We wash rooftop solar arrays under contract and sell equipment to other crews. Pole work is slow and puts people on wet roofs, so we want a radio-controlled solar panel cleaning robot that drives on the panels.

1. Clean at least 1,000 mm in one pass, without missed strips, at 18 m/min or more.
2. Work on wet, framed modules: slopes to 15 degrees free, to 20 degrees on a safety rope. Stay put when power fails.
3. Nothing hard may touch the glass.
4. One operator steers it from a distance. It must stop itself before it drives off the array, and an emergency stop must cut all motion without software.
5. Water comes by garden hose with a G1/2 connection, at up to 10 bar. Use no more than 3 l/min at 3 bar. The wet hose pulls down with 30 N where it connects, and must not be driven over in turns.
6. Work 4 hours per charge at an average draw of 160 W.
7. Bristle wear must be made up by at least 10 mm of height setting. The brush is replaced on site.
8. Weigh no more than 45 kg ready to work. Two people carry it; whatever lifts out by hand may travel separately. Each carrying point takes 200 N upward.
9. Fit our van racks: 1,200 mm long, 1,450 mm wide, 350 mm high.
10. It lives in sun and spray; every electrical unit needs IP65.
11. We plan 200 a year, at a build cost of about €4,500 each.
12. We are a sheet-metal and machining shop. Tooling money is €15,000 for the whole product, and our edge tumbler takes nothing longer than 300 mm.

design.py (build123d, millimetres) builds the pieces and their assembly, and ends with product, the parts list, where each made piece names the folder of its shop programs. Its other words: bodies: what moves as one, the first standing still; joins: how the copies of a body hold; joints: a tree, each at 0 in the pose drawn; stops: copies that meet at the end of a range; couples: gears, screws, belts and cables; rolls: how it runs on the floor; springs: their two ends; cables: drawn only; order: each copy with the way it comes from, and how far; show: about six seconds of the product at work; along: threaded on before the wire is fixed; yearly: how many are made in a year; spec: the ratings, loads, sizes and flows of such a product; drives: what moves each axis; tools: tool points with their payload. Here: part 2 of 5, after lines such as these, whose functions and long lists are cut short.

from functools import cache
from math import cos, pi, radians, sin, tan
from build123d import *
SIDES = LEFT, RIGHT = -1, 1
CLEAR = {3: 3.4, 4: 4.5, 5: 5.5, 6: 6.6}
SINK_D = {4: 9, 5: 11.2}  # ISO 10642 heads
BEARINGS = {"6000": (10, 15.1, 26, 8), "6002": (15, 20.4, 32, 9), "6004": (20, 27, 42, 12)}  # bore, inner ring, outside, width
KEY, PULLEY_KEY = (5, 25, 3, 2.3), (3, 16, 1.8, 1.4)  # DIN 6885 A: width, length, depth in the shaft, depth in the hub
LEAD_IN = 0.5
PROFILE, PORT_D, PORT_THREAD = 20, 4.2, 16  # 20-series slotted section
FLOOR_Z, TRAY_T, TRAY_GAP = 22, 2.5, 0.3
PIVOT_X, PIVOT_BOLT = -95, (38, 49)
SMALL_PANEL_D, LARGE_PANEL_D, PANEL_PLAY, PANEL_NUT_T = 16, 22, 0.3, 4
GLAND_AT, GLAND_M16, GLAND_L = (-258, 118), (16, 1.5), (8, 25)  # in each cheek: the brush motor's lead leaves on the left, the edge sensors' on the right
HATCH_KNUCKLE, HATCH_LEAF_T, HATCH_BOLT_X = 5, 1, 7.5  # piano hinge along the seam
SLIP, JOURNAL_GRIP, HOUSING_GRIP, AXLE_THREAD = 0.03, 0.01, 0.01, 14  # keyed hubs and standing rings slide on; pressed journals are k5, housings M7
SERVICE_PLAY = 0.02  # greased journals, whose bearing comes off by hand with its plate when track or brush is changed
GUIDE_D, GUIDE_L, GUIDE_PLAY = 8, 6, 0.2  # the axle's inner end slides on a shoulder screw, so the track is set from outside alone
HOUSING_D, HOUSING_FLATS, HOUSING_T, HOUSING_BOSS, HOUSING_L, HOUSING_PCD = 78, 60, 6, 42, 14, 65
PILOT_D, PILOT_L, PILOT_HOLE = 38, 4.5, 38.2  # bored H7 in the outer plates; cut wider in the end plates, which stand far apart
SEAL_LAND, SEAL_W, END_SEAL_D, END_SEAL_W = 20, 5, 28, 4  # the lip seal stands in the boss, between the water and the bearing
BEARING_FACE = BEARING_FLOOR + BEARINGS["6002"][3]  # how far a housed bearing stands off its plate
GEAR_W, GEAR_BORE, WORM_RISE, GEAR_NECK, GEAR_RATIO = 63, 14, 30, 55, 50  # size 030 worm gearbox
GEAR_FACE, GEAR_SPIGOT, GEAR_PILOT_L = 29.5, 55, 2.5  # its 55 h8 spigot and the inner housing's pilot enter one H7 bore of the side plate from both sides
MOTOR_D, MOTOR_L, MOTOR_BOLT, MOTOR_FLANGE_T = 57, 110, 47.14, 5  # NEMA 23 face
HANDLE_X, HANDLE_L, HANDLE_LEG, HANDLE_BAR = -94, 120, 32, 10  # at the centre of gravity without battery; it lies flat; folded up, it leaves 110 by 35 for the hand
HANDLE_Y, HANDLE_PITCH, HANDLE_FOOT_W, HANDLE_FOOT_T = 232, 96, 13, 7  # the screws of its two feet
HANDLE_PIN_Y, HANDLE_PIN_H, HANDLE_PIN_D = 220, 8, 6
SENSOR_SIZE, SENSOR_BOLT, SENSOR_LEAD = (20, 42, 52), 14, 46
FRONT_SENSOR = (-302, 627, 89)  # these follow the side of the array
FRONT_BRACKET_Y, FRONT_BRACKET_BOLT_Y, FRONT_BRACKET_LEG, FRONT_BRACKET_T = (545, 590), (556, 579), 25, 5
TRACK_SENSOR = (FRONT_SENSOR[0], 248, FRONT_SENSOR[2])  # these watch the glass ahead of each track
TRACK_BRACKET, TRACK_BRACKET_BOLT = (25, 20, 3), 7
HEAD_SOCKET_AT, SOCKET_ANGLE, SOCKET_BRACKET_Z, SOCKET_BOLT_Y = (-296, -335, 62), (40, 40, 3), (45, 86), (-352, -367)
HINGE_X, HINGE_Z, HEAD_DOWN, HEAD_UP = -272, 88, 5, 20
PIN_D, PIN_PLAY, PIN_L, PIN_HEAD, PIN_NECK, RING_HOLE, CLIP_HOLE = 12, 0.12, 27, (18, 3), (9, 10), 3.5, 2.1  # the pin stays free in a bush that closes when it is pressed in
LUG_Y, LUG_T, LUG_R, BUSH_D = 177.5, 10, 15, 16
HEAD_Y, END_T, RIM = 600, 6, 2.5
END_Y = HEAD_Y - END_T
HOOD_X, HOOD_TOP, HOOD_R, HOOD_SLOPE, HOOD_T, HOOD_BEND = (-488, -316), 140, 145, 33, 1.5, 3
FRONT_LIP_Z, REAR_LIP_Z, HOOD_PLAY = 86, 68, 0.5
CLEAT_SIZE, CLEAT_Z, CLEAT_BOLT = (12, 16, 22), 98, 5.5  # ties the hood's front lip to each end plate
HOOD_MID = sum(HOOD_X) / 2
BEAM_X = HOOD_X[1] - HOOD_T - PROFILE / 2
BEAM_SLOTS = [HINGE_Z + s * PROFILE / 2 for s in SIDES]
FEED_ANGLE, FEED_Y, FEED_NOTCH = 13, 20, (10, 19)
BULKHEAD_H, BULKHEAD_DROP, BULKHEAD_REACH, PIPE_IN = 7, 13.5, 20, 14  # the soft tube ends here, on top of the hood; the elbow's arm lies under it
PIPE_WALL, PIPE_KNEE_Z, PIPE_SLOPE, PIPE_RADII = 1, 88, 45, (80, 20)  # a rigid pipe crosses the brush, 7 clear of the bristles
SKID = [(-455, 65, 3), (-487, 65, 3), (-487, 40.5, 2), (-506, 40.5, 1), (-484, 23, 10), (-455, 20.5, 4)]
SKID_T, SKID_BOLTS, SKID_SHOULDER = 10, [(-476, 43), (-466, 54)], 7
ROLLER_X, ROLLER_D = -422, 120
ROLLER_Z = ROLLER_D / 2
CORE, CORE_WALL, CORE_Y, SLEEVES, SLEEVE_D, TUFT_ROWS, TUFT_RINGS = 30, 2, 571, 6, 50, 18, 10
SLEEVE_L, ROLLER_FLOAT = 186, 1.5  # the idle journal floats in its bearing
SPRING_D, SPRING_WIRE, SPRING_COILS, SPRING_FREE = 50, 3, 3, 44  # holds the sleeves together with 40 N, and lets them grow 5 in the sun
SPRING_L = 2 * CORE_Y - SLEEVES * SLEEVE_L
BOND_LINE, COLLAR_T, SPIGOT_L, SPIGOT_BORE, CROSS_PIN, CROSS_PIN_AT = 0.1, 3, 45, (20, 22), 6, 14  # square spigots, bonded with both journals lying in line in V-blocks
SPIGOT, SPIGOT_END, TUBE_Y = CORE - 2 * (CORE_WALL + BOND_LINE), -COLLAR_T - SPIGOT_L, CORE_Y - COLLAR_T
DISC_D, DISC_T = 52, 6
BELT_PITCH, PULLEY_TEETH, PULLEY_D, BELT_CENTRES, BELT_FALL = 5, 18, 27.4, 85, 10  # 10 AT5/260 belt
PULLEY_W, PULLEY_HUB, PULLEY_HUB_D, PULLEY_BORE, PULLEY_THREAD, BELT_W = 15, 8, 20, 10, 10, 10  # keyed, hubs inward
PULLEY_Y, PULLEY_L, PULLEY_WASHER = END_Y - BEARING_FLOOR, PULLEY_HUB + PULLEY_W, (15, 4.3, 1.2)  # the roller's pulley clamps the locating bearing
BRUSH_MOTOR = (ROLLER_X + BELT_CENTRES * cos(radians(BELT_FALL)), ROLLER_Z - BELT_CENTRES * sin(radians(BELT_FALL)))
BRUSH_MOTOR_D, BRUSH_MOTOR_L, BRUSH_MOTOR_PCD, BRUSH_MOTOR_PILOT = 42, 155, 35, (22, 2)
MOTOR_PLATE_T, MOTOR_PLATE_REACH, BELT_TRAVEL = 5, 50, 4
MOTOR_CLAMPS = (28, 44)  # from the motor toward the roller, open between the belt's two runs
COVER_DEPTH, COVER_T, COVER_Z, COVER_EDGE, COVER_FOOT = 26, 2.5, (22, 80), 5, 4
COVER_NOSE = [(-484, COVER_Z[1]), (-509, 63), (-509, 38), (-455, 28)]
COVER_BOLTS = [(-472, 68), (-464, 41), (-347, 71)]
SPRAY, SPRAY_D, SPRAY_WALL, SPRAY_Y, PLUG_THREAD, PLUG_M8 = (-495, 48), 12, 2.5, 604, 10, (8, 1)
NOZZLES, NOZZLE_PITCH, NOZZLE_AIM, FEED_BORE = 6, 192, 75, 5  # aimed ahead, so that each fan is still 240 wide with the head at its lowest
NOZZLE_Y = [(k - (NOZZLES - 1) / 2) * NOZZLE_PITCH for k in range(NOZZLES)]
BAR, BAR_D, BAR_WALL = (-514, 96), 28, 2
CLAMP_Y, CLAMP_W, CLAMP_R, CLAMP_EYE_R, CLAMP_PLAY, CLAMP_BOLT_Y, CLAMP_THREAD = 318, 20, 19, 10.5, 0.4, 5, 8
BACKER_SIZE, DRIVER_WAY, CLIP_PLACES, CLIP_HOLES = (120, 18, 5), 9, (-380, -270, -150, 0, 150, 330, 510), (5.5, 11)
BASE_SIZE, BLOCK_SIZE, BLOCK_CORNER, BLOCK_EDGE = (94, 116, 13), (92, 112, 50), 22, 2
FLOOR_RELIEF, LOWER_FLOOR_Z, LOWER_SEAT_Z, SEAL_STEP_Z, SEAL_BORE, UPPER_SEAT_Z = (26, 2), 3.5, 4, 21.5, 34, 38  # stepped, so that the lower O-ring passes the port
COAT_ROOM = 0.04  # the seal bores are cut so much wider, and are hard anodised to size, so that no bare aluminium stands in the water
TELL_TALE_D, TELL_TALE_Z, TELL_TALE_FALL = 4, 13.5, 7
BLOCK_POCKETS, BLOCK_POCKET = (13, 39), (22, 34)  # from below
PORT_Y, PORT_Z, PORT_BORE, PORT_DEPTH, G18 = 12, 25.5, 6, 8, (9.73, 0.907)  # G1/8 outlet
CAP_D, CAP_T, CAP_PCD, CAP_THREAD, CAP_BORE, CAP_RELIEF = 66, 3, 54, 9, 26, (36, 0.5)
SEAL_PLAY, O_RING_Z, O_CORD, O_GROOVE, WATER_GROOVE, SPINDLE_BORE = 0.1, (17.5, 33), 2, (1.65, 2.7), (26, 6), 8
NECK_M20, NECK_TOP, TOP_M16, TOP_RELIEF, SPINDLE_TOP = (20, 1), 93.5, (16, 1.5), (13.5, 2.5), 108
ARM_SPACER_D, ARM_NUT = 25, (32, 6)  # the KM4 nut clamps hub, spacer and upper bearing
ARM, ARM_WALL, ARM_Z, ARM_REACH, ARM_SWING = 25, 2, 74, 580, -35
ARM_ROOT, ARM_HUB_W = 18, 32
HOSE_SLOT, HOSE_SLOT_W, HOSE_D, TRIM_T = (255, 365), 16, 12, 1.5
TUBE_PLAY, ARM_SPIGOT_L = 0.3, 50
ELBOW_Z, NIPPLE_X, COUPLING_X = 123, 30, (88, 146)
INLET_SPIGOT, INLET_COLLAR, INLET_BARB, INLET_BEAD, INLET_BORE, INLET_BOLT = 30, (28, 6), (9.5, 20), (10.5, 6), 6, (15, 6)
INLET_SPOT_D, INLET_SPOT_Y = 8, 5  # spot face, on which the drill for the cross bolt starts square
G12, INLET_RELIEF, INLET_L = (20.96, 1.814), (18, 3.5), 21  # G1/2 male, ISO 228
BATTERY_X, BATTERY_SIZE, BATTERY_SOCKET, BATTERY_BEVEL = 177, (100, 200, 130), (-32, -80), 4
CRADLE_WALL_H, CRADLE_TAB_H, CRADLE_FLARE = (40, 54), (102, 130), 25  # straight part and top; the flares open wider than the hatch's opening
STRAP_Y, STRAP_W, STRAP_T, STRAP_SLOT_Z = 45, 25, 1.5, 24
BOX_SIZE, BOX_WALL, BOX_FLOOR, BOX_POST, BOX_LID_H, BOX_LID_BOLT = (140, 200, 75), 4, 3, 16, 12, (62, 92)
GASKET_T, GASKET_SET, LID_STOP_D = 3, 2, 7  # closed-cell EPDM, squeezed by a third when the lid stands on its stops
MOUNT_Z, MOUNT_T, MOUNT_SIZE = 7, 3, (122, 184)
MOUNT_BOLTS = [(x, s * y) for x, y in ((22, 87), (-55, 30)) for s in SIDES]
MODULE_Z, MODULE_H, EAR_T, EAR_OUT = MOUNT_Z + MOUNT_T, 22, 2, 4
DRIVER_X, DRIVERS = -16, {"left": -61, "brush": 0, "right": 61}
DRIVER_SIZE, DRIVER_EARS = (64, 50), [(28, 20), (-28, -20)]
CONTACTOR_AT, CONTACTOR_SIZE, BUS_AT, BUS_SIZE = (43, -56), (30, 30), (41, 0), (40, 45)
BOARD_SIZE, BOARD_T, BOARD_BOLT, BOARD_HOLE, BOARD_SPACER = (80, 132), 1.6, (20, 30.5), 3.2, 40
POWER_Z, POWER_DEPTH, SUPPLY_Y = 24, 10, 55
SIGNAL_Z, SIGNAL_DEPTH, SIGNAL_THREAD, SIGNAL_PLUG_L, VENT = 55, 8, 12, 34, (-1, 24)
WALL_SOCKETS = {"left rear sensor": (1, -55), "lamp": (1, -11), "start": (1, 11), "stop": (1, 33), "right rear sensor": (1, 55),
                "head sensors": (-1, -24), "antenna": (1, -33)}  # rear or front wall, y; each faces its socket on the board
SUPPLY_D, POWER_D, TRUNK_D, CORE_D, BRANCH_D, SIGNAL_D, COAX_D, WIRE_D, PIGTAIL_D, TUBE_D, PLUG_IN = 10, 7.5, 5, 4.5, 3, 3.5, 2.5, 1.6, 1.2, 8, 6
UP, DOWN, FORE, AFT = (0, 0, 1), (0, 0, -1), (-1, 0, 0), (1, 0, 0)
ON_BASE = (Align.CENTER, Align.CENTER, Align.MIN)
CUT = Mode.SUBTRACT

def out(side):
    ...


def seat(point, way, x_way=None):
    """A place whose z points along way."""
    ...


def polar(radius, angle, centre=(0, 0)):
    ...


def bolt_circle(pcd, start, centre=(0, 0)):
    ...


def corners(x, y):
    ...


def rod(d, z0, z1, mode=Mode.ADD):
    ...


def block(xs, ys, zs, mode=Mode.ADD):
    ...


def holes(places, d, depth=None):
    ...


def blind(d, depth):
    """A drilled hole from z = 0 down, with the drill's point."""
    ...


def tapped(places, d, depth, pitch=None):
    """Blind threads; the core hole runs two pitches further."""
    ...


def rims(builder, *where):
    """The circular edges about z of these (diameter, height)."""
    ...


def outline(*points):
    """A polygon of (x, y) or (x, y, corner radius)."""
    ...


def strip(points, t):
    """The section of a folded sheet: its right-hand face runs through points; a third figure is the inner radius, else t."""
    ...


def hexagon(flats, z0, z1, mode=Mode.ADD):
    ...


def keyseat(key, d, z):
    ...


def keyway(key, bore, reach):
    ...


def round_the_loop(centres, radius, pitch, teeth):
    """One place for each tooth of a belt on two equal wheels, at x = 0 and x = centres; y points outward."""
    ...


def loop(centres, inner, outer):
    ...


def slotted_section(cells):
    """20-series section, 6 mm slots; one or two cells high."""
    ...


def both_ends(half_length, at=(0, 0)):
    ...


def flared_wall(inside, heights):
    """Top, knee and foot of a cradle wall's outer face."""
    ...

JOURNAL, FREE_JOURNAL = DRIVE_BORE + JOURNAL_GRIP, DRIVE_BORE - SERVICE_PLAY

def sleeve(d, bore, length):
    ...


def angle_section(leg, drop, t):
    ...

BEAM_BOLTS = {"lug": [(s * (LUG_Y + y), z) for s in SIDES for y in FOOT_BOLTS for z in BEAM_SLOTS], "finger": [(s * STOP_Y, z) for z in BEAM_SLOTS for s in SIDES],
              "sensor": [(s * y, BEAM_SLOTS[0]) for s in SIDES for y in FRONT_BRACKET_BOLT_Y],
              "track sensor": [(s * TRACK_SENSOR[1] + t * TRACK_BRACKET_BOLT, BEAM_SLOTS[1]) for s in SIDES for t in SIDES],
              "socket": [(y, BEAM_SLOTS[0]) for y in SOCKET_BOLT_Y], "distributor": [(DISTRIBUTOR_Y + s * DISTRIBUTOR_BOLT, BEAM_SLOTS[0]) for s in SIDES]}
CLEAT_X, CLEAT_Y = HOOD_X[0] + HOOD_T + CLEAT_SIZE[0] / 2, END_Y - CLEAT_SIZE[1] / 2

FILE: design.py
END_BOLTS = [*[(BEAM_X, z) for z in BEAM_SLOTS], (CLEAT_X, CLEAT_Z + CLEAT_BOLT)]
FEED_AT = polar(HOOD_R, 90 - FEED_ANGLE, (HOOD_MID, HOOD_TOP - HOOD_R))
FEED_SEAT = Pos(FEED_AT[0], FEED_Y, FEED_AT[1]) * Rot(0, FEED_ANGLE, 0)


def hood_line(proud, t=0.0):
    """Rear shoulder, crown and front shoulder of the arch, that much outside the hood; the radii are those of a face t further in."""
    apex = HOOD_TOP - HOOD_R + (HOOD_R + proud) / cos(radians(HOOD_SLOPE))
    half = HOOD_X[1] - HOOD_MID + proud
    shoulder = (apex - half * tan(radians(HOOD_SLOPE)), HOOD_BEND + HOOD_T + proud - t)
    return [(HOOD_MID + half, *shoulder), (HOOD_MID, apex, HOOD_R + proud - t), (HOOD_MID - half, *shoulder)]


def make_hood():
    with BuildPart() as hood:
        with BuildSketch(Plane.XZ):
            add(strip([(HOOD_X[1], REAR_LIP_Z), *hood_line(0, HOOD_T), (HOOD_X[0], FRONT_LIP_Z)], HOOD_T))
        extrude(amount=END_Y - HOOD_PLAY, both=True)
        holes([seat((HOOD_X[1], y, z), AFT) for row in BEAM_BOLTS.values() for y, z in row], CLEAR[5], HOOD_T)
        holes([seat((HOOD_X[0], s * CLAMP_Y + t * CLAMP_BOLT_Y, BAR[1]), FORE) for s in SIDES for t in SIDES], CLEAR[4], HOOD_T)
        holes([seat((HOOD_X[0], s * CLEAT_Y, CLEAT_Z - CLEAT_BOLT), FORE) for s in SIDES], CLEAR[5], HOOD_T)
        with BuildSketch(Plane.YZ.offset(HOOD_X[1])):  # a driver reaches the clamp screws through these before the beam closes them
            with Locations(*[(s * CLAMP_Y, BAR[1]) for s in SIDES]):
                SlotCenterToCenter(2 * CLAMP_BOLT_Y, DRIVER_WAY)
        extrude(amount=-HOOD_T, mode=CUT)
        holes([FEED_SEAT], SMALL_PANEL_D + PANEL_PLAY, 2 * HOOD_T)
        with BuildSketch(Plane.YZ.offset(HOOD_X[0])):  # the feed pipe leaves here
            with Locations((FEED_Y, FRONT_LIP_Z)):
                RectangleRounded(FEED_NOTCH[0], 2 * FEED_NOTCH[1], 4)
        extrude(amount=HOOD_T, mode=CUT)
    return hood.part


def make_head_beam():
    with BuildPart() as beam:
        extrude(slotted_section(2), END_Y, both=True)
        with Locations(*[end for z in BEAM_SLOTS for end in both_ends(END_Y, (0, z - HINGE_Z))]):
            rod(5, 0, -PORT_THREAD, CUT)
    return beam.part


def make_hood_cleat():
    with BuildPart() as cleat:
        Box(*CLEAT_SIZE)
        holes([seat((0, 0, -CLEAT_BOLT), AFT), seat((0, 0, CLEAT_BOLT), out(RIGHT))], 5)
    return cleat.part


def end_plate_blank():
    """Outline and cut holes of both end plates."""
    front = HOOD_X[0] - RIM
    (x0, z0), (x1, z1) = COVER_NOSE[:2]
    with BuildSketch() as blank:
        add(outline((HOOD_X[1] + RIM, COVER_Z[0], 8), *hood_line(RIM), (front, z0 + (z1 - z0) * (front - x0) / (x1 - x0)), *[(*p, 8) for p in COVER_NOSE[1:]]))
        with Locations((ROLLER_X, ROLLER_Z)):
            Circle(PILOT_HOLE / 2, mode=CUT)
        with Locations(SPRAY):
            Circle(SPRAY_D / 2 + CLAMP_PLAY, mode=CUT)
    return blank.sketch


MOTOR_CLAMP_AT = [polar(-r, -BELT_FALL) for r in MOTOR_CLAMPS]


def motor_slots():  # the motor plate slides in them to tension the belt
    with BuildSketch() as slots:
        with Locations(BRUSH_MOTOR):
            SlotCenterToCenter(BELT_TRAVEL, PULLEY_HUB_D + 3)
            with Locations(*MOTOR_CLAMP_AT):
                SlotCenterToCenter(BELT_TRAVEL, CLEAR[5])
    return slots.sketch


def motor_plate_blank():
    half = BRUSH_MOTOR_D / 2
    with BuildSketch() as blank:
        with Locations(((half - MOTOR_PLATE_REACH) / 2, 0)):
            RectangleRounded(half + MOTOR_PLATE_REACH, 2 * half, 4)
        Circle(BRUSH_MOTOR_PILOT[0] / 2 + 0.1, mode=CUT)
    return blank.sketch


def make_motor_plate():
    with BuildPart() as plate:
        extrude(motor_plate_blank(), MOTOR_PLATE_T)
        holes(MOTOR_CLAMP_AT, 5)
        with Locations(*[(*at, MOTOR_PLATE_T) for at in bolt_circle(BRUSH_MOTOR_PCD, 45)]):
            CounterSinkHole(CLEAR[4] / 2, SINK_D[4] / 2, MOTOR_PLATE_T, 90)
    return plate.part


def end_plate(outward):
    """z = 0 is the inner face; outward is the sign of z in the metal."""
    with BuildPart() as plate:
        extrude(end_plate_blank(), outward * END_T)
        holes(bolt_circle(HOUSING_PCD, 45, (ROLLER_X, ROLLER_Z)), 6)
        holes(SKID_BOLTS, 5)
        with Locations(*[seat((*at, outward * END_T), (0, 0, outward)) for at in END_BOLTS]):
            CounterSinkHole(CLEAR[5] / 2, SINK_D[5] / 2, END_T, 90)
    return plate.part


def make_left_end_plate():
    with BuildPart() as plate:
        add(end_plate(1))
        extrude(motor_slots(), END_T, mode=CUT)
        holes(COVER_BOLTS, 4)
    return plate.part


def make_right_end_plate():
    return end_plate(-1)


def make_skid():  # 80 Shore A, non-marking; it meets the glass before any metal does
    with BuildPart() as skid:
        extrude(outline(*SKID), SKID_T / 2, both=True)
        holes(SKID_BOLTS, SKID_SHOULDER + PANEL_PLAY)
    return skid.part


def make_belt_cover():
    rear = HOOD_X[1] + RIM
    section = outline((rear, COVER_Z[0], 8), (rear, COVER_Z[1], 8), *[(*p, 8) for p in COVER_NOSE])
    with BuildPart() as cover:
        extrude(section, COVER_DEPTH)
        fillet(cover.edges().group_by(Axis.Z)[-1], COVER_EDGE)
        with BuildSketch():
            add(section)
            offset(amount=-COVER_T)
        extrude(amount=COVER_DEPTH - COVER_T, mode=CUT)
        fillet([e for e in cover.edges() if abs(e.center().Z - COVER_DEPTH + COVER_T) < 0.01], COVER_EDGE - COVER_T)
        with Locations(*COVER_BOLTS):
            rod(11, 0, COVER_DEPTH - COVER_T + 1)
            rod(8, COVER_FOOT, COVER_DEPTH, CUT)
        holes(COVER_BOLTS, CLEAR[4])
    return cover.part


def make_roller_tube():
    with BuildPart() as tube:
        Box(CORE, CORE, 2 * TUBE_Y)
        Box(CORE - 2 * CORE_WALL, CORE - 2 * CORE_WALL, 2 * TUBE_Y, mode=CUT)
        holes([seat((0, 0, s * (CORE_Y - CROSS_PIN_AT)), AFT) for s in SIDES], CROSS_PIN)
    return tube.part


STUB_SHOULDER, STUB_JOURNAL = END_Y - BEARING_FACE - CORE_Y, END_Y - CORE_Y
STUB_PULLEY = PULLEY_Y - CORE_Y
STUB_END = STUB_PULLEY + PULLEY_L - 0.5  # short of the pulley's face, so that the end screw clamps


def spigot_section():
    with BuildSketch() as section:
        RectangleRounded(SPIGOT, SPIGOT, 1)
    return section.sketch


def stub(shoulder):
    """z = 0 is the outer face of the collar, which shuts the roller tube."""
    with BuildPart() as shaft:
        extrude(spigot_section(), SPIGOT_END)
        chamfer(shaft.edges().group_by(Axis.Z)[0], LEAD_IN)
        with Locations(seat((0, 0, SPIGOT_END), DOWN)):
            blind(*SPIGOT_BORE)
        block((-CORE / 2, CORE / 2), (-CORE / 2, CORE / 2), (-COLLAR_T, 0))
        rod(SEAL_LAND, 0, shoulder)
        rod(FREE_JOURNAL, shoulder, STUB_JOURNAL)
        chamfer(rims(shaft, (SEAL_LAND, shoulder), (FREE_JOURNAL, STUB_JOURNAL)), LEAD_IN)
        holes([seat((0, 0, -CROSS_PIN_AT), AFT)], CROSS_PIN)
    return shaft.part


def make_idle_stub():
    return stub(STUB_SHOULDER - ROLLER_FLOAT)


def make_drive_stub():
    d = PULLEY_BORE - SLIP
    with BuildPart() as shaft:
        add(stub(STUB_SHOULDER))
        rod(d, STUB_JOURNAL, STUB_END)
        chamfer(rims(shaft, (d, STUB_END)), 0.4)
        keyseat(PULLEY_KEY, PULLEY_BORE, STUB_PULLEY + PULLEY_L / 2)
        tapped([(0, 0, STUB_END)], 4, PULLEY_THREAD)
    return shaft.part


DISC_BORE, DISC_SCREW_WAY = SEAL_LAND + 0.1, 8


def make_splash_disc():  # it also keeps the sleeves on the tube
    with BuildPart() as disc:
        rod(DISC_D, 0, DISC_T)
        holes([(0, 0)], DISC_BORE)
        chamfer(rims(disc, (DISC_D, DISC_T), (DISC_BORE, DISC_T)), LEAD_IN)
        with Locations(seat((0, 0, DISC_T / 2), AFT)):
            rod(3, 0, DISC_D, CUT)
        with Locations(seat((DISC_D / 2, 0, DISC_T / 2), AFT)):
            blind(CLEAR[3], DISC_SCREW_WAY)
    return disc.part


def make_brush_spring():
    return sleeve(SPRING_D, SPRING_D - 2 * SPRING_WIRE, SPRING_L)


def feed_run():
    """The pipe in side view, from the bulkhead elbow to the saddle: start, heading, three straights, and the two bends between them."""
    start = Vector(polar(PIPE_IN - BULKHEAD_REACH, -FEED_ANGLE, polar(-BULKHEAD_DROP, 90 - FEED_ANGLE, FEED_AT)))
    heading, slope, knee = Vector(polar(-1, -FEED_ANGLE)), Vector(polar(-1, PIPE_SLOPE)), Vector(SPRAY[0], PIPE_KNEE_Z)
    crown = start + heading * ((knee - start).cross(slope).Z / heading.cross(slope).Z)
    angles = (FEED_ANGLE + PIPE_SLOPE, 90 - PIPE_SLOPE)
    wide, tight = (r * tan(radians(a / 2)) for r, a in zip(PIPE_RADII, angles))
    return start, heading, ((crown - start).length - wide, (knee - crown).length - wide - tight, PIPE_KNEE_Z - tight - SPRAY[1] - SADDLE_FLOOR), angles


def make_feed_pipe():
    start, heading, straights, angles = feed_run()
    with BuildPart() as pipe:
        with BuildLine():
            run = Line(start, start + heading * straights[0])
            for radius, angle, length in zip(PIPE_RADII, angles, straights[1:]):
                bend = JernArc(run @ 1, run % 1, radius, angle)
                run = Line(bend @ 1, bend @ 1 + (bend % 1) * length)
        with BuildSketch(Plane(start, z_dir=heading)):
            Circle(TUBE_D / 2)
            Circle(TUBE_D / 2 - PIPE_WALL, mode=CUT)
        sweep()
    return pipe.part


def make_spray_bar():
    with BuildPart() as bar:
        rod(SPRAY_D, -SPRAY_Y, SPRAY_Y)
        holes([(0, 0)], SPRAY_D - 2 * SPRAY_WALL)
        tapped(both_ends(SPRAY_Y), PLUG_M8[0], PLUG_THREAD, PLUG_M8[1])
        with Locations(*[Rot(0, 0, -NOZZLE_AIM) * seat((0, 0, y), out(LEFT)) for y in NOZZLE_Y]):
            rod(5, 0, SPRAY_D, CUT)
        with Locations(seat((0, 0, -FEED_Y), out(RIGHT))):
            rod(FEED_BORE, 0, SPRAY_D, CUT)
    return bar.part


def make_carry_bar():
    with BuildPart() as bar:
        rod(BAR_D, -CLAMP_Y - CLAMP_W / 2, CLAMP_Y + CLAMP_W / 2)
        holes([(0, 0)], BAR_D - 2 * BAR_WALL)
    return bar.part


CLAMP_EYE, CLAMP_BACK = (SPRAY[0] - BAR[0], SPRAY[1] - BAR[1]), HOOD_X[0] - BAR[0]


def clamp_section():
    with BuildSketch() as section:
        Circle(CLAMP_R)
        with Locations(CLAMP_EYE):
            Circle(CLAMP_EYE_R)
        Polygon((0, 0), (CLAMP_BACK - 14, 0), (CLAMP_BACK - 14, CLAMP_EYE[1]), (CLAMP_BACK, CLAMP_EYE[1]), (CLAMP_BACK, 11), (0, 11), align=None)
        inside = [v for v in section.vertices() if v.Y < 12 and v.X < CLAMP_BACK - 0.1 and v.Y > CLAMP_EYE[1] and (Vector(v) - Vector(CLAMP_R, 0)).length > 1]
        fillet(inside + [v for v in section.vertices() if abs(v.X - CLAMP_BACK) < 0.1 and CLAMP_EYE[1] < v.Y < 0], 6)
    return section.sketch


def make_bar_clamp():
    with BuildPart() as clamp:
        extrude(clamp_section(), CLAMP_W / 2, both=True)
        holes([(0, 0)], BAR_D + CLAMP_PLAY)
        holes([CLAMP_EYE], SPRAY_D + CLAMP_PLAY)
        tapped([seat((CLAMP_BACK, 0, s * CLAMP_BOLT_Y), AFT) for s in SIDES], 4, CLAMP_THREAD)
        with Locations(seat((0, 0, 0), out(LEFT)), seat((*CLAMP_EYE, 0), FORE)):
            rod(4, 0, CLAMP_R + 1, CUT)
    return clamp.part


def make_clamp_backer():  # spreads the carrying bar's load along the hood's lip
    with BuildPart() as backer:
        with BuildSketch():
            RectangleRounded(*BACKER_SIZE[:2], 3)
        extrude(amount=BACKER_SIZE[2])
        holes([(s * CLAMP_BOLT_Y, 0) for s in SIDES], CLEAR[4])
    return backer.part


BRACKET_SPAN = (FRONT_BRACKET_Y[0] - FRONT_SENSOR[1], FRONT_BRACKET_Y[1] - FRONT_SENSOR[1], SENSOR_SIZE[1] / 2)  # inner end, end of the upright leg, tip


def make_right_sensor_bracket():
    """x = 0 lies on the hood's rear lip, y = 0 on the sensor, z = 0 on top."""
    start, step, tip = BRACKET_SPAN
    with BuildPart() as bracket:
        with BuildSketch(Plane.XZ.offset(-tip)):
            add(angle_section(FRONT_BRACKET_LEG, FRONT_BRACKET_LEG, FRONT_BRACKET_T))
        extrude(amount=tip - start)
        block((0, FRONT_BRACKET_T), (step, tip), (-FRONT_BRACKET_LEG, 0), CUT)
        holes([(FRONT_SENSOR[0] - HOOD_X[1], s * SENSOR_BOLT) for s in SIDES], CLEAR[4])
        holes([seat((0, y - FRONT_SENSOR[1], BEAM_SLOTS[0] - FRONT_SENSOR[2] - FRONT_BRACKET_T), FORE) for y in FRONT_BRACKET_BOLT_Y], CLEAR[5])
    return bracket.part


def make_left_sensor_bracket():
    with BuildPart() as bracket:
        add(mirror(make_right_sensor_bracket(), Plane.XZ, mode=Mode.PRIVATE))
    return bracket.part


def make_track_sensor_bracket():  # the sensor hangs on the outside of its long leg
    with BuildPart() as bracket:
        with BuildSketch(Plane.XZ):
            add(angle_section(*TRACK_BRACKET))
        extrude(amount=SENSOR_SIZE[1] / 2, both=True)
        holes([(TRACK_SENSOR[0] - HOOD_X[1], s * SENSOR_BOLT) for s in SIDES], CLEAR[4])
        holes([seat((0, s * TRACK_BRACKET_BOLT, TRACK_SENSOR[2] - BEAM_SLOTS[1]), FORE) for s in SIDES], CLEAR[5])
    return bracket.part


def make_socket_bracket():  # x = 0 lies on the hood's rear lip, y = 0 under the socket's flange
    x, y, z = HEAD_SOCKET_AT
    with BuildPart() as bracket:
        with BuildSketch(Plane.XY.offset(SOCKET_BRACKET_Z[0])):
            add(angle_section(*SOCKET_ANGLE))
        extrude(amount=SOCKET_BRACKET_Z[1] - SOCKET_BRACKET_Z[0], dir=UP)
        holes([seat((x - HOOD_X[1], 0, z), out(RIGHT))], LARGE_PANEL_D + PANEL_PLAY, SOCKET_ANGLE[2])
        holes([seat((0, v - y, BEAM_SLOTS[0]), FORE) for v in SOCKET_BOLT_Y], CLEAR[5], SOCKET_ANGLE[2])
    return bracket.part


# ======== Pivot and hose arm
SEAL_BORES = (BEARINGS["6002"][2], SEAL_BORE)
CUT_BORES = [bore + COAT_ROOM for bore in SEAL_BORES]
TELL_TALE = Pos(SEAL_BORES[0] / 2, 0, TELL_TALE_Z) * Rot(0, 90 + TELL_TALE_FALL, 0)


def block_section():
    x, y, c = BLOCK_SIZE[0] / 2, BLOCK_SIZE[1] / 2, BLOCK_CORNER
    half = [(x, c - y, 10), (x, y - c, 10), (x - c, y, 10), (c - x, y, 10)]
    return outline(*half, *[(-a, -b, r) for a, b, r in half])


def make_pivot_block():
    top, (low_bore, high_bore), upper = BLOCK_SIZE[2], CUT_BORES, BEARINGS["6004"]
    with BuildPart() as pivot:
        with BuildSketch():
            RectangleRounded(*BASE_SIZE[:2], 4)
        extrude(amount=BASE_SIZE[2])
        extrude(block_section(), top)
        chamfer(pivot.edges().group_by(Axis.Z)[-1], BLOCK_EDGE)
        rod(*FLOOR_RELIEF, top, CUT)
        rod(low_bore, LOWER_FLOOR_Z, top, CUT)  # the lower bearing floats
        rod(high_bore, SEAL_STEP_Z, top, CUT)
        rod(upper[2], UPPER_SEAT_Z, top, CUT)
        chamfer(rims(pivot, (upper[2], top), (high_bore, UPPER_SEAT_Z)), 1)
        chamfer(rims(pivot, (low_bore, SEAL_STEP_Z)), LEAD_IN)
        with Locations(TELL_TALE):
            rod(TELL_TALE_D, -2, BASE_SIZE[0] / 2, CUT)
        with Locations(*[seat((*at, 0), DOWN) for at in corners(*BLOCK_POCKETS)]):
            blind(*BLOCK_POCKET)
        holes(corners(*PIVOT_BOLT), CLEAR[5])
        tapped([(*at, top) for at in bolt_circle(CAP_PCD, 45)], 4, CAP_THREAD)
        with Locations(seat((-BLOCK_SIZE[0] / 2, PORT_Y, PORT_Z), FORE)):
            tapped([(0, 0)], G18[0], PORT_DEPTH, G18[1])
            rod(PORT_BORE, 0, 4 - BLOCK_SIZE[0] / 2, CUT)
    return pivot.part


def make_pivot_cap():
    with BuildPart() as cap:
        rod(CAP_D, 0, CAP_T)
        holes([(0, 0)], CAP_BORE)
        rod(CAP_RELIEF[0], 0, CAP_RELIEF[1], CUT)
        chamfer(rims(cap, (CAP_D, CAP_T)), 1)
        holes(bolt_circle(CAP_PCD, 45), CLEAR[4])
    return cap.part

SPINDLE_GROOVES = [(z, bore - 2 * O_GROOVE[0], O_GROOVE[1]) for z, bore in zip(O_RING_Z, SEAL_BORES)] + [(PORT_Z, *WATER_GROOVE)]  # height, diameter, width


NECK_D, NECK_BORE = NECK_M20[0] - SLIP, NECK_M20[0] + 0.1


def make_spindle():  # from cold-drawn bar
    lower, upper, (low_land, high_land) = BEARINGS["6002"], BEARINGS["6004"], (bore - SEAL_PLAY for bore in SEAL_BORES)
    z0, z1 = LOWER_SEAT_Z + lower[3], UPPER_SEAT_Z
    with BuildPart() as spindle:
        rod(JOURNAL, LOWER_SEAT_Z, z0)
        rod(lower[1] - 1.4, z0, z0 + 1)
        rod(low_land, z0 + 1, PORT_Z)
        rod(high_land, PORT_Z, z1 - 1)
        rod(upper[1] - 2, z1 - 1, z1)
        rod(NECK_D, z1, NECK_TOP)
        rod(TOP_RELIEF[0], NECK_TOP, SPINDLE_TOP)
        rod(TOP_M16[0], NECK_TOP + TOP_RELIEF[1], SPINDLE_TOP)
        chamfer(rims(spindle, (JOURNAL, LOWER_SEAT_Z), (low_land, z0 + 1), (NECK_D, NECK_TOP)), LEAD_IN)
        chamfer(rims(spindle, (TOP_M16[0], SPINDLE_TOP)), 1)
        for z, d, w in SPINDLE_GROOVES:
            with BuildSketch(Plane.XY.offset(z)):
                Circle(SEAL_BORE)
                Circle(d / 2, mode=CUT)
            extrude(amount=w / 2, both=True, mode=CUT)
        with Locations((0, 0, SPINDLE_TOP)):
            blind(SPINDLE_BORE, SPINDLE_TOP - PORT_Z + 3)
        holes([seat((0, 0, PORT_Z), AFT)], FEED_BORE)
    return spindle.part


ARM_SPACER_L = ARM_Z - ARM / 2 - UPPER_SEAT_Z - BEARINGS["6004"][3]
ARM_SPIGOT = ARM - 2 * ARM_WALL - TUBE_PLAY


def make_arm_spacer():
    return sleeve(ARM_SPACER_D, NECK_BORE, ARM_SPACER_L)


def make_arm():
    inner = ARM - 2 * ARM_WALL
    with BuildPart() as arm:
        block((ARM_ROOT, ARM_REACH), (-ARM / 2, ARM / 2), (-ARM / 2, ARM / 2))
        Box(4 * ARM_REACH, inner, inner, mode=CUT)
        with BuildSketch():
            with Locations((sum(HOSE_SLOT) / 2, 0)):
                SlotOverall(HOSE_SLOT[1] - HOSE_SLOT[0], HOSE_SLOT_W)
        extrude(amount=ARM, mode=CUT)
        holes([seat((ARM_REACH - INLET_BOLT[0], 0, INLET_BOLT[1]), out(RIGHT))], CLEAR[3])
    return arm.part


def make_arm_hub():
    """Carries the arm's bending into the spindle; z = 0 is the tube's end."""
    with BuildPart() as hub:
        block((-ARM / 2, ARM / 2), (-ARM_HUB_W / 2, ARM_HUB_W / 2), (-2 * ARM_ROOT, 0))
        with BuildSketch():
            RectangleRounded(ARM_SPIGOT, ARM_SPIGOT, 1.5)
        extrude(amount=ARM_SPIGOT_L)
        chamfer(hub.edges().group_by(Axis.Z)[-1], LEAD_IN)
        holes([seat((0, 0, -ARM_ROOT), AFT)], NECK_BORE)
        rod(5, -2 * ARM_ROOT, -ARM_ROOT, CUT)
    return hub.part


def make_water_inlet():
    spigot, collar = ARM_SPIGOT, INLET_COLLAR[1]
    tail = -INLET_SPIGOT - INLET_BARB[1]
    with BuildPart() as inlet:
        rod(INLET_BEAD[0], tail, tail + INLET_BEAD[1])
        rod(INLET_BARB[0], tail, -INLET_SPIGOT)
        rod(spigot, -INLET_SPIGOT, 0)
        rod(INLET_COLLAR[0], 0, collar)
        rod(INLET_RELIEF[0], collar, INLET_L)
        rod(G12[0], collar + INLET_RELIEF[1], INLET_L)
        chamfer(rims(inlet, (INLET_BEAD[0], tail)), 1)
        chamfer(rims(inlet, (spigot, -INLET_SPIGOT)), LEAD_IN)
        chamfer(rims(inlet, (G12[0], INLET_L)), 1.3)
        holes([(0, 0)], INLET_BORE)
        with Locations(seat((INLET_BOLT[1], 0, -INLET_BOLT[0]), out(RIGHT))):
            rod(INLET_SPOT_D, INLET_SPOT_Y, spigot, CUT)
        holes([seat((INLET_BOLT[1], 0, -INLET_BOLT[0]), out(RIGHT))], CLEAR[3])  # the cross bolt passes beside the bore
    return inlet.part


# ======== Control box
def module_ears(size):
    return [(0, s * (size[1] / 2 + EAR_OUT)) for s in SIDES]


MODULE_BOLTS = ([(DRIVER_X + u, y + v) for y in DRIVERS.values() for u, v in DRIVER_EARS]
                + [(x + u, y + v) for (x, y), size in ((CONTACTOR_AT, CONTACTOR_SIZE), (BUS_AT, BUS_SIZE)) for u, v in module_ears(size)])


def make_mounting_plate():
    with BuildPart() as plate:
        with BuildSketch() as section:
            Rectangle(*MOUNT_SIZE)
            chamfer(section.vertices(), 15)
        extrude(amount=MOUNT_T)
        holes(MOUNT_BOLTS, CLEAR[3])
        holes(MODULE_BOLTS + corners(*BOARD_BOLT), 3)
    return plate.part


def box_room():
    """The inside of the enclosure, round its four corner posts."""
    with BuildSketch() as room:
        Rectangle(BOX_SIZE[0] - 2 * BOX_WALL, BOX_SIZE[1] - 2 * BOX_WALL)
        with Locations(*corners(BOX_SIZE[0] / 2, BOX_SIZE[1] / 2)):
            RectangleRounded(2 * BOX_POST, 2 * BOX_POST, BOX_POST / 2, mode=CUT)
    return room.sketch


def make_box_gasket():
    with BuildPart() as gasket:
        with BuildSketch():
            RectangleRounded(*BOX_SIZE[:2], 6)
            add(box_room(), mode=CUT)
        extrude(amount=GASKET_T)
        holes(corners(*BOX_LID_BOLT), LID_STOP_D + 0.5)
    return gasket.part


def make_controller_board():
    with BuildPart() as board:
        Box(*BOARD_SIZE, BOARD_T, align=ON_BASE)
        holes(corners(*BOARD_BOLT), BOARD_HOLE)
    return board.part


# ======== Bought: fasteners and bearings
HEADS = {"cap": {3: (5.5, 3, 2.5), 4: (7, 4, 3), 5: (8.5, 5, 4), 6: (10, 6, 5)}, "button": {3: (5.7, 1.65, 2), 4: (7.6, 2.2, 2.5), 5: (9.5, 2.75, 3), 6: (10.5, 3.3, 4)},
         "hexagon": {6: (10, 4)}}


@cache
def make_cap_screw(d, length):
    head, high, key = HEADS["cap"][d]
    with BuildPart() as screw:
        rod(d, -length, 0)
        rod(head, 0, high)
        hexagon(key, 0.45 * high, high, CUT)
    return screw.part


@cache
def make_button_screw(d, length):
    head, high, key = HEADS["button"][d]
    with BuildPart() as screw:
        with BuildSketch(Plane.XZ):
            Polygon((0, -length), (d / 2, -length), (d / 2, 0), (head / 2, 0), (head / 2, 0.2 * high), (0.41 * head, 0.6 * high), (0.25 * head, high), (0, high), align=None)
        revolve(axis=Axis.Z)
        hexagon(key, 0.3 * high, high, CUT)
    return screw.part


def make_sunk_screw(d, length):
    r, head = d / 2, SINK_D[d] / 2
    with BuildPart() as screw:
        with BuildSketch(Plane.XZ):
            Polygon((0, -length), (r, -length), (r, r - head), (head, 0), (0, 0), align=None)
        revolve(axis=Axis.Z)
        hexagon(r + 0.5, -0.4 * d, 0, CUT)
    return screw.part


def make_guide_screw():
    """z = 0 is the shoulder."""
    with BuildPart() as screw:
        rod(6, -11, 0)
        rod(GUIDE_D, 0, GUIDE_L)
        rod(13, GUIDE_L, GUIDE_L + 5.5)
        hexagon(4, GUIDE_L + 2.2, GUIDE_L + 5.5, CUT)
    return screw.part


def make_skid_screw():
    """z = 0 is the shoulder."""
    with BuildPart() as screw:
        rod(5, -7, 0)
        rod(SKID_SHOULDER, 0, SKID_T)
        rod(11, SKID_T, SKID_T + 2.7)
        with Locations((0, 0, SKID_T + 2.7)):
            Box(11, 1.2, 2.6, mode=CUT)
    return screw.part


@cache
def make_set_screw(d, length):
    with BuildPart() as screw:
        rod(d, -length, 0)
        chamfer(rims(screw, (d, -length)), 0.12 * d)
        hexagon(d / 2, -0.4 * length, 0, CUT)
    return screw.part


def make_tapping_screw():
    with BuildPart() as screw:
        rod(2.9, -6.5, 0)
        rod(5.5, 0, 2.4)
        fillet(rims(screw, (5.5, 2.4)), 1.2)
        with Locations((0, 0, 2.4), Pos(0, 0, 2.4) * Rot(0, 0, 90)):
            Box(3, 0.7, 2.4, mode=CUT)
    return screw.part


@cache
def make_hex_screw(d, length):
    flats, high = HEADS["hexagon"][d]
    with BuildPart() as screw:
        rod(d, -length, 0)
        hexagon(flats, 0, high)
    return screw.part


@cache
def make_nut(d, flats, high):
    with BuildPart() as nut:
        hexagon(flats, 0, high)
        holes([(0, 0)], d)
    return nut.part


def make_arm_nut():
    with BuildPart() as nut:
        rod(ARM_NUT[0], 0, ARM_NUT[1])
        holes([(0, 0)], NECK_M20[0])
        with PolarLocations(ARM_NUT[0] / 2, 4):
            Box(4, 4, 4 * ARM_NUT[1], mode=CUT)
    return nut.part


def make_slot_nut():
    """z = 0 is the face of the section; the slot runs along x."""
    half = [(2.9, -0.5), (2.9, -1.8), (5, -1.8), (5, -3.4), (3.2, -5.2)]
    with BuildPart() as nut:
        with BuildSketch(Plane.YZ):
            Polygon(*half[::-1], *[(-y, z) for y, z in half], align=None)
        extrude(amount=5, both=True)
        holes([(0, 0)], 5)
    return nut.part


@cache
def make_inner_ring(size):
    bore, ring, _, width = BEARINGS[size]
    return sleeve(ring, bore, width)


@cache
def make_outer_ring(size):
    _, ring, outside, width = BEARINGS[size]
    with BuildPart() as part:
        add(sleeve(outside, ring + 0.6, width))
        chamfer(rims(part, (outside, 0), (outside, width)), 0.3)
        with Locations(seat((0, 0, 0), DOWN), (0, 0, width)):
            rod(outside - 4, 0, -0.4, CUT)
    return part.part


def make_lip_seal():
    outside = BEARINGS["6002"][2]
    with BuildPart() as seal:
        add(sleeve(outside, SEAL_LAND, SEAL_W))
        rod(outside - 4, 3, SEAL_W, CUT)
    return seal.part


def make_end_seal():
    with BuildPart() as seal:
        rod(END_SEAL_D, 0, END_SEAL_W)
        rod(END_SEAL_D - 4, END_SEAL_W - ROLLER_FLOAT, END_SEAL_W, CUT)
    return seal.part


def make_key(size):
    with BuildPart() as key:
        with BuildSketch(Plane.YZ):
            SlotOverall(size[1], size[0], rotation=90)
        extrude(amount=size[0])
    return key.part


def make_dowel():
    with BuildPart() as pin:
        rod(CROSS_PIN, 0, CORE)
        chamfer(pin.edges().filter_by(GeomType.CIRCLE), 0.6)
    return pin.part


def make_ring(d, wire):
    with BuildPart() as ring:
        Torus(d / 2, wire / 2)
    return ring.part


def make_bush():
    with BuildPart() as bush:
        rod(22, -2, 0)
        rod(BUSH_D + 0.06, 0, LUG_T)
        holes([(0, 0)], PIN_D)
    return bush.part


def make_spring_clip():
    """The straight leg lies along y, the bowed one clasps the pin."""
    with BuildPart() as clip:
        with BuildLine():
            leg = Line((0, -14), (0, 18))
            eye = JernArc(leg @ 1, leg % 1, 4, 200)
            back = Line(eye @ 1, eye @ 1 + (eye % 1) * 8)
            waist = JernArc(back @ 1, back % 1, 2.5, -65)
            TangentArc(waist @ 1, (-4.7, -5.2), tangent=waist % 1)
        with BuildSketch(Plane.XZ.offset(14)):
            Circle(1)
        sweep()
    return clip.part


def make_cable_clip():  # z = 0 is the face of the section
    foot = [(3.1, 0), (3.1, -1.8), (4.5, -1.8), (4.5, -3.4)]
    with BuildPart() as clip:
        with BuildSketch(Plane.YZ):
            add(outline(*foot[::-1], (6, 0), (6, CLIP_HOLES[-1] + 4.5, 2), (-6, CLIP_HOLES[-1] + 4.5, 2), (-6, 0), *[(-y, z) for y, z in foot]))
        extrude(amount=5, both=True)
        for z in CLIP_HOLES:  # each lead snaps in from the side
            holes([seat((0, 0, z), AFT)], SIGNAL_D + 0.4)
            block((-5, 5), (0, 6), (z - 1.4, z + 1.4), CUT)
    return clip.part


def make_slot_trim():  # keeps the hose off the slot's edge
    length = HOSE_SLOT[1] - HOSE_SLOT[0]
    with BuildPart() as trim:
        for grow, z0, z1 in ((0, -ARM_WALL, 0), (2, 0, 1), (2, -ARM_WALL - 1, -ARM_WALL)):
            with BuildSketch(Plane.XY.offset(z0)):
                SlotOverall(length + grow, HOSE_SLOT_W + grow)
                SlotOverall(length - 2 * TRIM_T, HOSE_SLOT_W - 2 * TRIM_T, mode=CUT)
            extrude(amount=z1 - z0)
    return trim.part


def make_hose_clamp():
    with BuildPart() as clamp:
        rod(HOSE_D + 1.2, 0, 7)
        block((0, HOSE_D / 2 + 3), (-2.5, 2.5), (0, 7))
        holes([(0, 0)], HOSE_D)
    return clamp.part


def make_grommet(hole, t, bore):
    with BuildPart() as grommet:
        rod(hole + 2, -t - 1.2, 1.2)
        with BuildSketch():
            Circle(hole)
            Circle(hole / 2, mode=CUT)
        extrude(amount=-t, mode=CUT)
        holes([(0, 0)], bore)
    return grommet.part


def make_gland():
    thread_l, high = GLAND_L
    with BuildPart() as gland:
        rod(GLAND_M16[0], -thread_l, 0)
        hexagon(19, 0, 3.5)
        rod(15.2, 3.5, 5.5)
        rod(21.3, 5.5, high)
        chamfer(rims(gland, (21.3, high)), 3)
        holes([(0, 0)], 10)
    return gland.part


# ======== Bought: drives
WORM_D, WORM_WHEEL_D, GEAR_HUB_D, MOTOR_SHAFT_D, MOTOR_SHAFT_L = 13, 46, 25, 8, 20
WORM_SEAT = seat((0, 0, WORM_RISE), AFT)


def make_gearbox():
    with BuildPart() as box:
        with BuildSketch(Plane.XZ):
            add(outline((-40, -40, 10), (40, -40, 10), (40, 57, 10), (-40, 57, 10)))
        extrude(amount=GEAR_W / 2 - 3.5, both=True)
        with Locations(seat((0, 0, 0), out(RIGHT))):
            rod(76, -GEAR_FACE, GEAR_FACE)
            rod(GEAR_SPIGOT - SERVICE_PLAY, -GEAR_W / 2, GEAR_W / 2)
            rod(WORM_WHEEL_D + 4, -11, 11, CUT)
            rod(GEAR_HUB_D + 0.1, -GEAR_W / 2, GEAR_W / 2, CUT)
            for x, y in bolt_circle(HOUSING_PCD, 45):
                with Locations(*both_ends(GEAR_FACE, (x, y))):
                    rod(6, 0, -11, CUT)
        with Locations(WORM_SEAT):
            rod(44, 40, GEAR_NECK)
            block((-29, 29), (-29, 29), (GEAR_NECK - 8, GEAR_NECK))
            rod(18.1, -34, GEAR_NECK, CUT)
            rod(38.2, GEAR_NECK - 2, GEAR_NECK, CUT)
            holes([(*at, GEAR_NECK) for at in corners(MOTOR_BOLT / 2, MOTOR_BOLT / 2)], 4, 8)
    return box.part


def make_worm_wheel():
    with BuildPart() as wheel:
        rod(GEAR_HUB_D, -GEAR_W / 2, GEAR_W / 2 - 0.5)
        rod(WORM_WHEEL_D, -10.9, 10.9)
        holes([(0, 0)], GEAR_BORE)
        keyway(KEY, GEAR_BORE, GEAR_W)
    return wheel.part


def d_shaft(d, flat, z0, z1, mode=Mode.ADD):
    with BuildSketch(Plane.XY.offset(z0)) as section:
        Circle(d / 2)
        with Locations((flat + d / 2, 0)):
            Rectangle(d, d, mode=CUT)
    extrude(section.sketch, z1 - z0, dir=UP, mode=mode)


def make_worm():
    with BuildPart() as worm:
        rod(18, -33.9, -24)
        rod(WORM_D, -24, 24)
        rod(18, 24, GEAR_NECK - 2.1)
        d_shaft(MOTOR_SHAFT_D, 3.5, GEAR_NECK - MOTOR_SHAFT_L - 1, GEAR_NECK, CUT)
    return worm.part


def make_track_motor():
    with BuildPart() as motor:
        with BuildSketch():
            RectangleRounded(MOTOR_D, MOTOR_D, 4)
        extrude(amount=MOTOR_FLANGE_T)
        rod(38.1, -1.6, 0)
        rod(MOTOR_D, MOTOR_FLANGE_T, MOTOR_L)
        chamfer(rims(motor, (MOTOR_D, MOTOR_L)), 3)
        rod(29, 14, MOTOR_L - 22, CUT)
        rod(MOTOR_SHAFT_D + 0.06, -2, MOTOR_L - 10, CUT)
        holes(corners(MOTOR_BOLT / 2, MOTOR_BOLT / 2), CLEAR[4])
    return motor.part


def make_track_rotor():
    with BuildPart() as rotor:
        d_shaft(MOTOR_SHAFT_D, 3.5, -MOTOR_SHAFT_L, -2)
        rod(MOTOR_SHAFT_D, -2, MOTOR_L - 11)
        rod(28, 14.1, MOTOR_L - 22.1)
    return rotor.part


MOTOR_COLLAR_D, MOTOR_COLLAR_L = 12, MOTOR_PLATE_T + PULLEY_Y - END_Y
MOTOR_SHAFT_END = MOTOR_COLLAR_L + STUB_END - STUB_PULLEY


def make_brush_motor():
    """Planetary gearbox and motor; z = 0 is the mounting face."""
    with BuildPart() as motor:
        rod(BRUSH_MOTOR_D, -52, 0)
        rod(BRUSH_MOTOR_D - 2, -56, -52)
        rod(BRUSH_MOTOR_D, -BRUSH_MOTOR_L, -56)
        rod(BRUSH_MOTOR_PILOT[0], 0, BRUSH_MOTOR_PILOT[1])
        chamfer(rims(motor, (BRUSH_MOTOR_D, -BRUSH_MOTOR_L)), 2)
        rod(MOTOR_COLLAR_D + 0.06, -20, 2, CUT)
        rod(30, -32, -20, CUT)
        holes(bolt_circle(BRUSH_MOTOR_PCD, 45), 4, 8)
    return motor.part


def make_brush_motor_shaft():
    with BuildPart() as shaft:
        rod(29, -31.9, -20.1)
        rod(MOTOR_COLLAR_D, -21, MOTOR_COLLAR_L)
        rod(PULLEY_BORE - SLIP, MOTOR_COLLAR_L, MOTOR_SHAFT_END)
        keyseat(PULLEY_KEY, PULLEY_BORE, MOTOR_COLLAR_L + PULLEY_L / 2)
        tapped([(0, 0, MOTOR_SHAFT_END)], 4, PULLEY_THREAD)
    return shaft.part


def make_pulley():
    with BuildPart() as pulley:
        with BuildSketch(Plane.XY.offset(PULLEY_HUB)):
            Circle(PULLEY_D / 2)
            with PolarLocations(PULLEY_D / 2 - 0.5, PULLEY_TEETH, 90 - BELT_FALL):
                Circle(1.65, mode=CUT)
        extrude(amount=PULLEY_W)
        for z in (PULLEY_HUB, PULLEY_HUB + PULLEY_W - 1.5):
            rod(32, z, z + 1.5)
        rod(PULLEY_HUB_D, 0, PULLEY_HUB)
        holes([(0, 0)], PULLEY_BORE)
        keyway(PULLEY_KEY, PULLEY_BORE, PULLEY_L)
    return pulley.part


def make_brush_belt():
    with BuildPart() as belt:
        with BuildSketch():
            add(loop(BELT_CENTRES, PULLEY_D / 2, PULLEY_D / 2 + 1.7))
            with Locations(*round_the_loop(BELT_CENTRES, PULLEY_D / 2 - 0.5, BELT_PITCH, PULLEY_TEETH)):
                Circle(1.45)
        extrude(amount=BELT_W / 2, both=True)
    return belt.part


def make_brush_sleeve():
    """Tufts of 0.2 mm nylon in a spiral on a polypropylene core, which takes up no water. Every other row stands half a pitch further on,
    so that the tufts' paths overlap by 6, across the joints between sleeves too."""
    pitch, root, tuft_d = SLEEVE_L / TUFT_RINGS, SLEEVE_D / 2 - 1, 16
    tufts = [(k, j + 0.25 + k % 2 / 2) for j in range(TUFT_RINGS) for k in range(TUFT_ROWS)]  # row, and pitches from the end
    tip = (ROLLER_Z**2 - tuft_d**2 / 4) ** 0.5
    with BuildPart() as part:
        rod(SLEEVE_D, -SLEEVE_L / 2, SLEEVE_L / 2)
        Box(CORE + 0.2, CORE + 0.2, SLEEVE_L, mode=CUT)
        with Locations(*[Rot(0, 0, 360 / TUFT_ROWS * (k + 4 * j / TUFT_RINGS)) * seat((root, 0, j * pitch - SLEEVE_L / 2), AFT) for k, j in tufts]):
            Cone(3, tuft_d / 2, tip - root, align=ON_BASE)
    return part.part


# ======== Bought: fittings
def make_handle():
    """x is the axis of its two pins."""
    x = HANDLE_L / 2
    with BuildPart() as handle:
        with BuildLine():
            FilletPolyline((-x, HANDLE_BAR / 2), (-x, -HANDLE_LEG), (x, -HANDLE_LEG), (x, HANDLE_BAR / 2), radius=HANDLE_BAR)
        with BuildSketch(seat((-x, HANDLE_BAR / 2, 0), out(LEFT))):
            Circle(HANDLE_BAR / 2)
        sweep()
        with Locations(*[seat((0, 0, 0), (s, 0, 0)) for s in SIDES]):
            rod(HANDLE_PIN_D - 0.1, (HANDLE_PITCH - HANDLE_FOOT_W) / 2, x)
    return handle.part


def make_handle_foot():
    """Its screw stands on the origin."""
    pin = (HANDLE_PIN_Y - HANDLE_Y, HANDLE_PIN_H)
    with BuildPart() as foot:
        block((-HANDLE_FOOT_W / 2, HANDLE_FOOT_W / 2), (pin[0], HANDLE_FOOT_T), (0, HANDLE_FOOT_T))
        block((-HANDLE_FOOT_W / 2, HANDLE_FOOT_W / 2), (pin[0] - HANDLE_PIN_D, pin[0] + HANDLE_PIN_D), (0, HANDLE_PIN_H))
        with Locations(seat((0, *pin), AFT)):
            rod(2 * HANDLE_PIN_D, -HANDLE_FOOT_W / 2, HANDLE_FOOT_W / 2)
            Hole(HANDLE_PIN_D / 2)
        holes([(0, 0)], CLEAR[5])
    return foot.part


def make_hinge_leaf(way, bolts):
    """Half a piano hinge; the forward leaf carries the pin."""
    r, length, knuckle = HATCH_KNUCKLE / 2, 340, 20
    with BuildPart() as leaf:
        block((way * (r + 0.3), way * 11.5), (-length / 2, length / 2), (-r, HATCH_LEAF_T - r))
        for k in range(way > 0, length // knuckle, 2):
            y0, y1 = k * knuckle - length / 2 + 0.1, (k + 1) * knuckle - length / 2 - 0.1
            block((0, way * (r + 1)), (y0, y1), (-r, HATCH_LEAF_T - r))
            with Locations(seat((0, 0, 0), out(RIGHT))):
                rod(HATCH_KNUCKLE, y0, y1)
        with Locations(seat((0, 0, 0), out(RIGHT))):
            rod(2.6 if way > 0 else 2.5, -length / 2, length / 2, CUT if way > 0 else Mode.ADD)
        holes([(way * HATCH_BOLT_X, y) for y in bolts], 3.2)
    return leaf.part


LATCH_L, CAM_T = 15.5, 3  # the cam turns into the slot of the rear cross member


def make_latch_housing():
    with BuildPart() as housing:
        rod(22, 0, 2.5)
        rod(SMALL_PANEL_D, 0.1 - LATCH_L, 0)
        holes([(0, 0)], 10.1)
        rod(14.1, 0, 2.5, CUT)
    return housing.part


def make_latch_core():
    with BuildPart() as core:
        rod(14, 0.05, 2.5)
        rod(10, -LATCH_L, 0.05)
        block((-3, 3), (-3, 3), (0.2 - LATCH_L - CAM_T, -LATCH_L))
        block((-7, 7), (-0.8, 0.8), (1, 2.5), CUT)
        rod(4, -LATCH_L - CAM_T, -8, CUT)
    return core.part


def make_latch_cam():
    with BuildPart() as cam:
        with BuildSketch():
            SlotCenterPoint((8, 0), (16, 0), 14)
            Rectangle(6.1, 6.1, mode=CUT)
        extrude(amount=CAM_T)
    return cam.part


def make_push_fitting():
    with BuildPart() as fitting:
        rod(G18[0], -6, 0)
        hexagon(13, 0, 8)
        rod(13, 8, 18)
        holes([(0, 0)], PORT_BORE)
        rod(TUBE_D + 0.2, 4, 18, CUT)
    return fitting.part


def make_tube_union():
    with BuildPart() as union:
        rod(12, -18, 18)
        with Locations(*both_ends(18)):
            rod(14, 0, -12)
        holes([(0, 0)], TUBE_D + 0.4)
    return union.part


SADDLE_H, SADDLE_FLOOR = 20, 10
BULKHEAD_FLANGE = -HOOD_T - 0.35  # its rim bears on the hollow of the arch


def make_bulkhead():
    """z = 0 is the top of the hood; the arm under it points along -x."""
    with BuildPart() as elbow:
        rod(SMALL_PANEL_D, BULKHEAD_FLANGE, BULKHEAD_H)
        hexagon(17, BULKHEAD_FLANGE - 3, BULKHEAD_FLANGE)
        rod(14, -BULKHEAD_DROP - 7, BULKHEAD_FLANGE)
        with Locations(seat((0, 0, -BULKHEAD_DROP), FORE)):
            rod(13, 0, BULKHEAD_REACH)
            rod(PORT_BORE, -2, BULKHEAD_REACH, CUT)
            rod(TUBE_D, BULKHEAD_REACH - PIPE_IN, BULKHEAD_REACH, CUT)
        rod(FEED_BORE, -BULKHEAD_DROP, 0, CUT)
        rod(TUBE_D + 0.2, BULKHEAD_H - PIPE_IN, BULKHEAD_H, CUT)
    return elbow.part


def make_saddle():
    with BuildPart() as saddle:
        rod(18, -10, 10)
        with Locations(seat((0, 0, 0), out(RIGHT))):
            rod(13, 0, SADDLE_H)
            rod(FEED_BORE, 0, SADDLE_H, CUT)
            rod(TUBE_D, SADDLE_FLOOR, SADDLE_H, CUT)
        holes([(0, 0)], SPRAY_D)
    return saddle.part


def make_nozzle():
    with BuildPart() as nozzle:
        rod(5, -2.8, 0)
        hexagon(8, 0, 4)
        rod(6, 4, 8)
        holes([(0, 0)], 1.2)
        rod(3, -2.8, 5, CUT)
        block((-0.4, 0.4), (-3, 3), (6.5, 8), CUT)
    return nozzle.part


def make_bar_cap():
    bore = BAR_D - 2 * BAR_WALL
    with BuildPart() as cap:
        rod(BAR_D, 0, 3)
        rod(bore - 3, -11, 0)
        for z in (-3, -6.5, -10):  # thin ribs that bend in the tube
            rod(bore + 0.6, z, z + 0.8)
        rod(bore - 6, -11, 0, CUT)
        chamfer(rims(cap, (BAR_D, 3)), 1.5)
    return cap.part


ELBOW_DROP, G38 = 27, (16.66, 1.337)


def make_elbow():
    with BuildPart() as elbow:
        Sphere(12.5)
        rod(22, -ELBOW_DROP, 0)
        hexagon(24, -ELBOW_DROP, 10 - ELBOW_DROP)
        with Locations(seat((0, 0, 0), AFT)):
            rod(21, 0, NIPPLE_X)
            rod(SPINDLE_BORE, -3, NIPPLE_X, CUT)
            rod(G38[0], NIPPLE_X - 11, NIPPLE_X, CUT)
        rod(SPINDLE_BORE + 1, -ELBOW_DROP, 0, CUT)
        rod(TOP_M16[0], -ELBOW_DROP, SPINDLE_TOP - ELBOW_Z + 1, CUT)
    return elbow.part


def make_coupling_nipple():
    length = COUPLING_X[0] - NIPPLE_X
    with BuildPart() as nipple:
        rod(G38[0], -9, 0)
        hexagon(22, 0, 10)
        rod(17, 10, length - 22)
        hexagon(22, length - 22, length)
        rod(13, length, length + 20)
        holes([(0, 0)], SPINDLE_BORE)
    return nipple.part


def make_quick_coupling():
    length = COUPLING_X[1] - COUPLING_X[0]
    with BuildPart() as coupling:
        rod(24, 0, 30)
        rod(21, 30, length)
        chamfer(rims(coupling, (24, 0), (24, 30), (21, length)), 1)
        holes([(0, 0)], SPINDLE_BORE)
        rod(13, 0, 20.5, CUT)
        rod(HOSE_D + 0.2, length - 18, length, CUT)
    return coupling.part


def make_hose_nipple():
    with BuildPart() as nipple:
        rod(27, 0, 17)
        rod(17, 17, 26)
        rod(15.8, 26, 40)
        holes([(0, 0)], 9)
        rod(G12[0], 0, 11, CUT)
    return nipple.part


# ======== Bought: electrics
def make_battery():
    with BuildPart() as battery:
        Box(*BATTERY_SIZE, align=ON_BASE)
        fillet(battery.edges().filter_by(Axis.Z), 8)
        chamfer(battery.edges().group_by(Axis.Z)[0], BATTERY_BEVEL)
        with Locations((0, -20, BATTERY_SIZE[2])):
            with Locations((-18, 0), (18, 0)):  # finger wells beside the grip
                Box(22, 80, 40, mode=CUT)
        with Locations((*BATTERY_SOCKET, BATTERY_SIZE[2])):
            Box(11, 21, 20, mode=CUT)
    return battery.part


def make_battery_plug():
    with BuildPart() as plug:
        block((-5.52, 5.52), (-10.52, 10.52), (-9, 0))
        block((-8, 8), (-13, 13), (0, 14))
    return plug.part


def make_strap():
    (lip, lip_z), (wall, _), _ = flared_wall(BATTERY_SIZE[0], CRADLE_WALL_H)
    hook, top = STRAP_SLOT_Z + 2 - STRAP_T, TRAY_T + BATTERY_SIZE[2] + STRAP_T
    side = [(wall - TRAY_T, hook), (wall + STRAP_T, hook, 0.1), (lip + STRAP_T, lip_z, 0.5), (BATTERY_SIZE[0] / 2 + STRAP_T, top, 0.1)]
    with BuildPart() as strap:
        with BuildSketch(Plane.XZ):
            add(strip(side + [(-x, *rest) for x, *rest in side[::-1]], STRAP_T))
        extrude(amount=STRAP_W / 2, both=True)
    return strap.part


def wall_seat(wall, y, z, x_way=None):
    return seat((wall * BOX_SIZE[0] / 2, y, z), (wall, 0, 0), x_way)


MOTOR_SEATS = [wall_seat(-1, y, POWER_Z, way) for y, way in zip(DRIVERS.values(), (out(RIGHT), DOWN, out(LEFT)))]  # each plug's lead leaves against x
SUPPLY_SEAT = wall_seat(1, SUPPLY_Y, POWER_Z, out(RIGHT))
*SIGNAL_SEATS, ANTENNA_SEAT, VENT_SEAT = [wall_seat(*at, SIGNAL_Z) for at in (*WALL_SOCKETS.values(), VENT)]
LARGE_SEATS, SMALL_SEATS = [*MOTOR_SEATS, SUPPLY_SEAT], [*SIGNAL_SEATS, ANTENNA_SEAT, VENT_SEAT]
LID_THREAD = 13
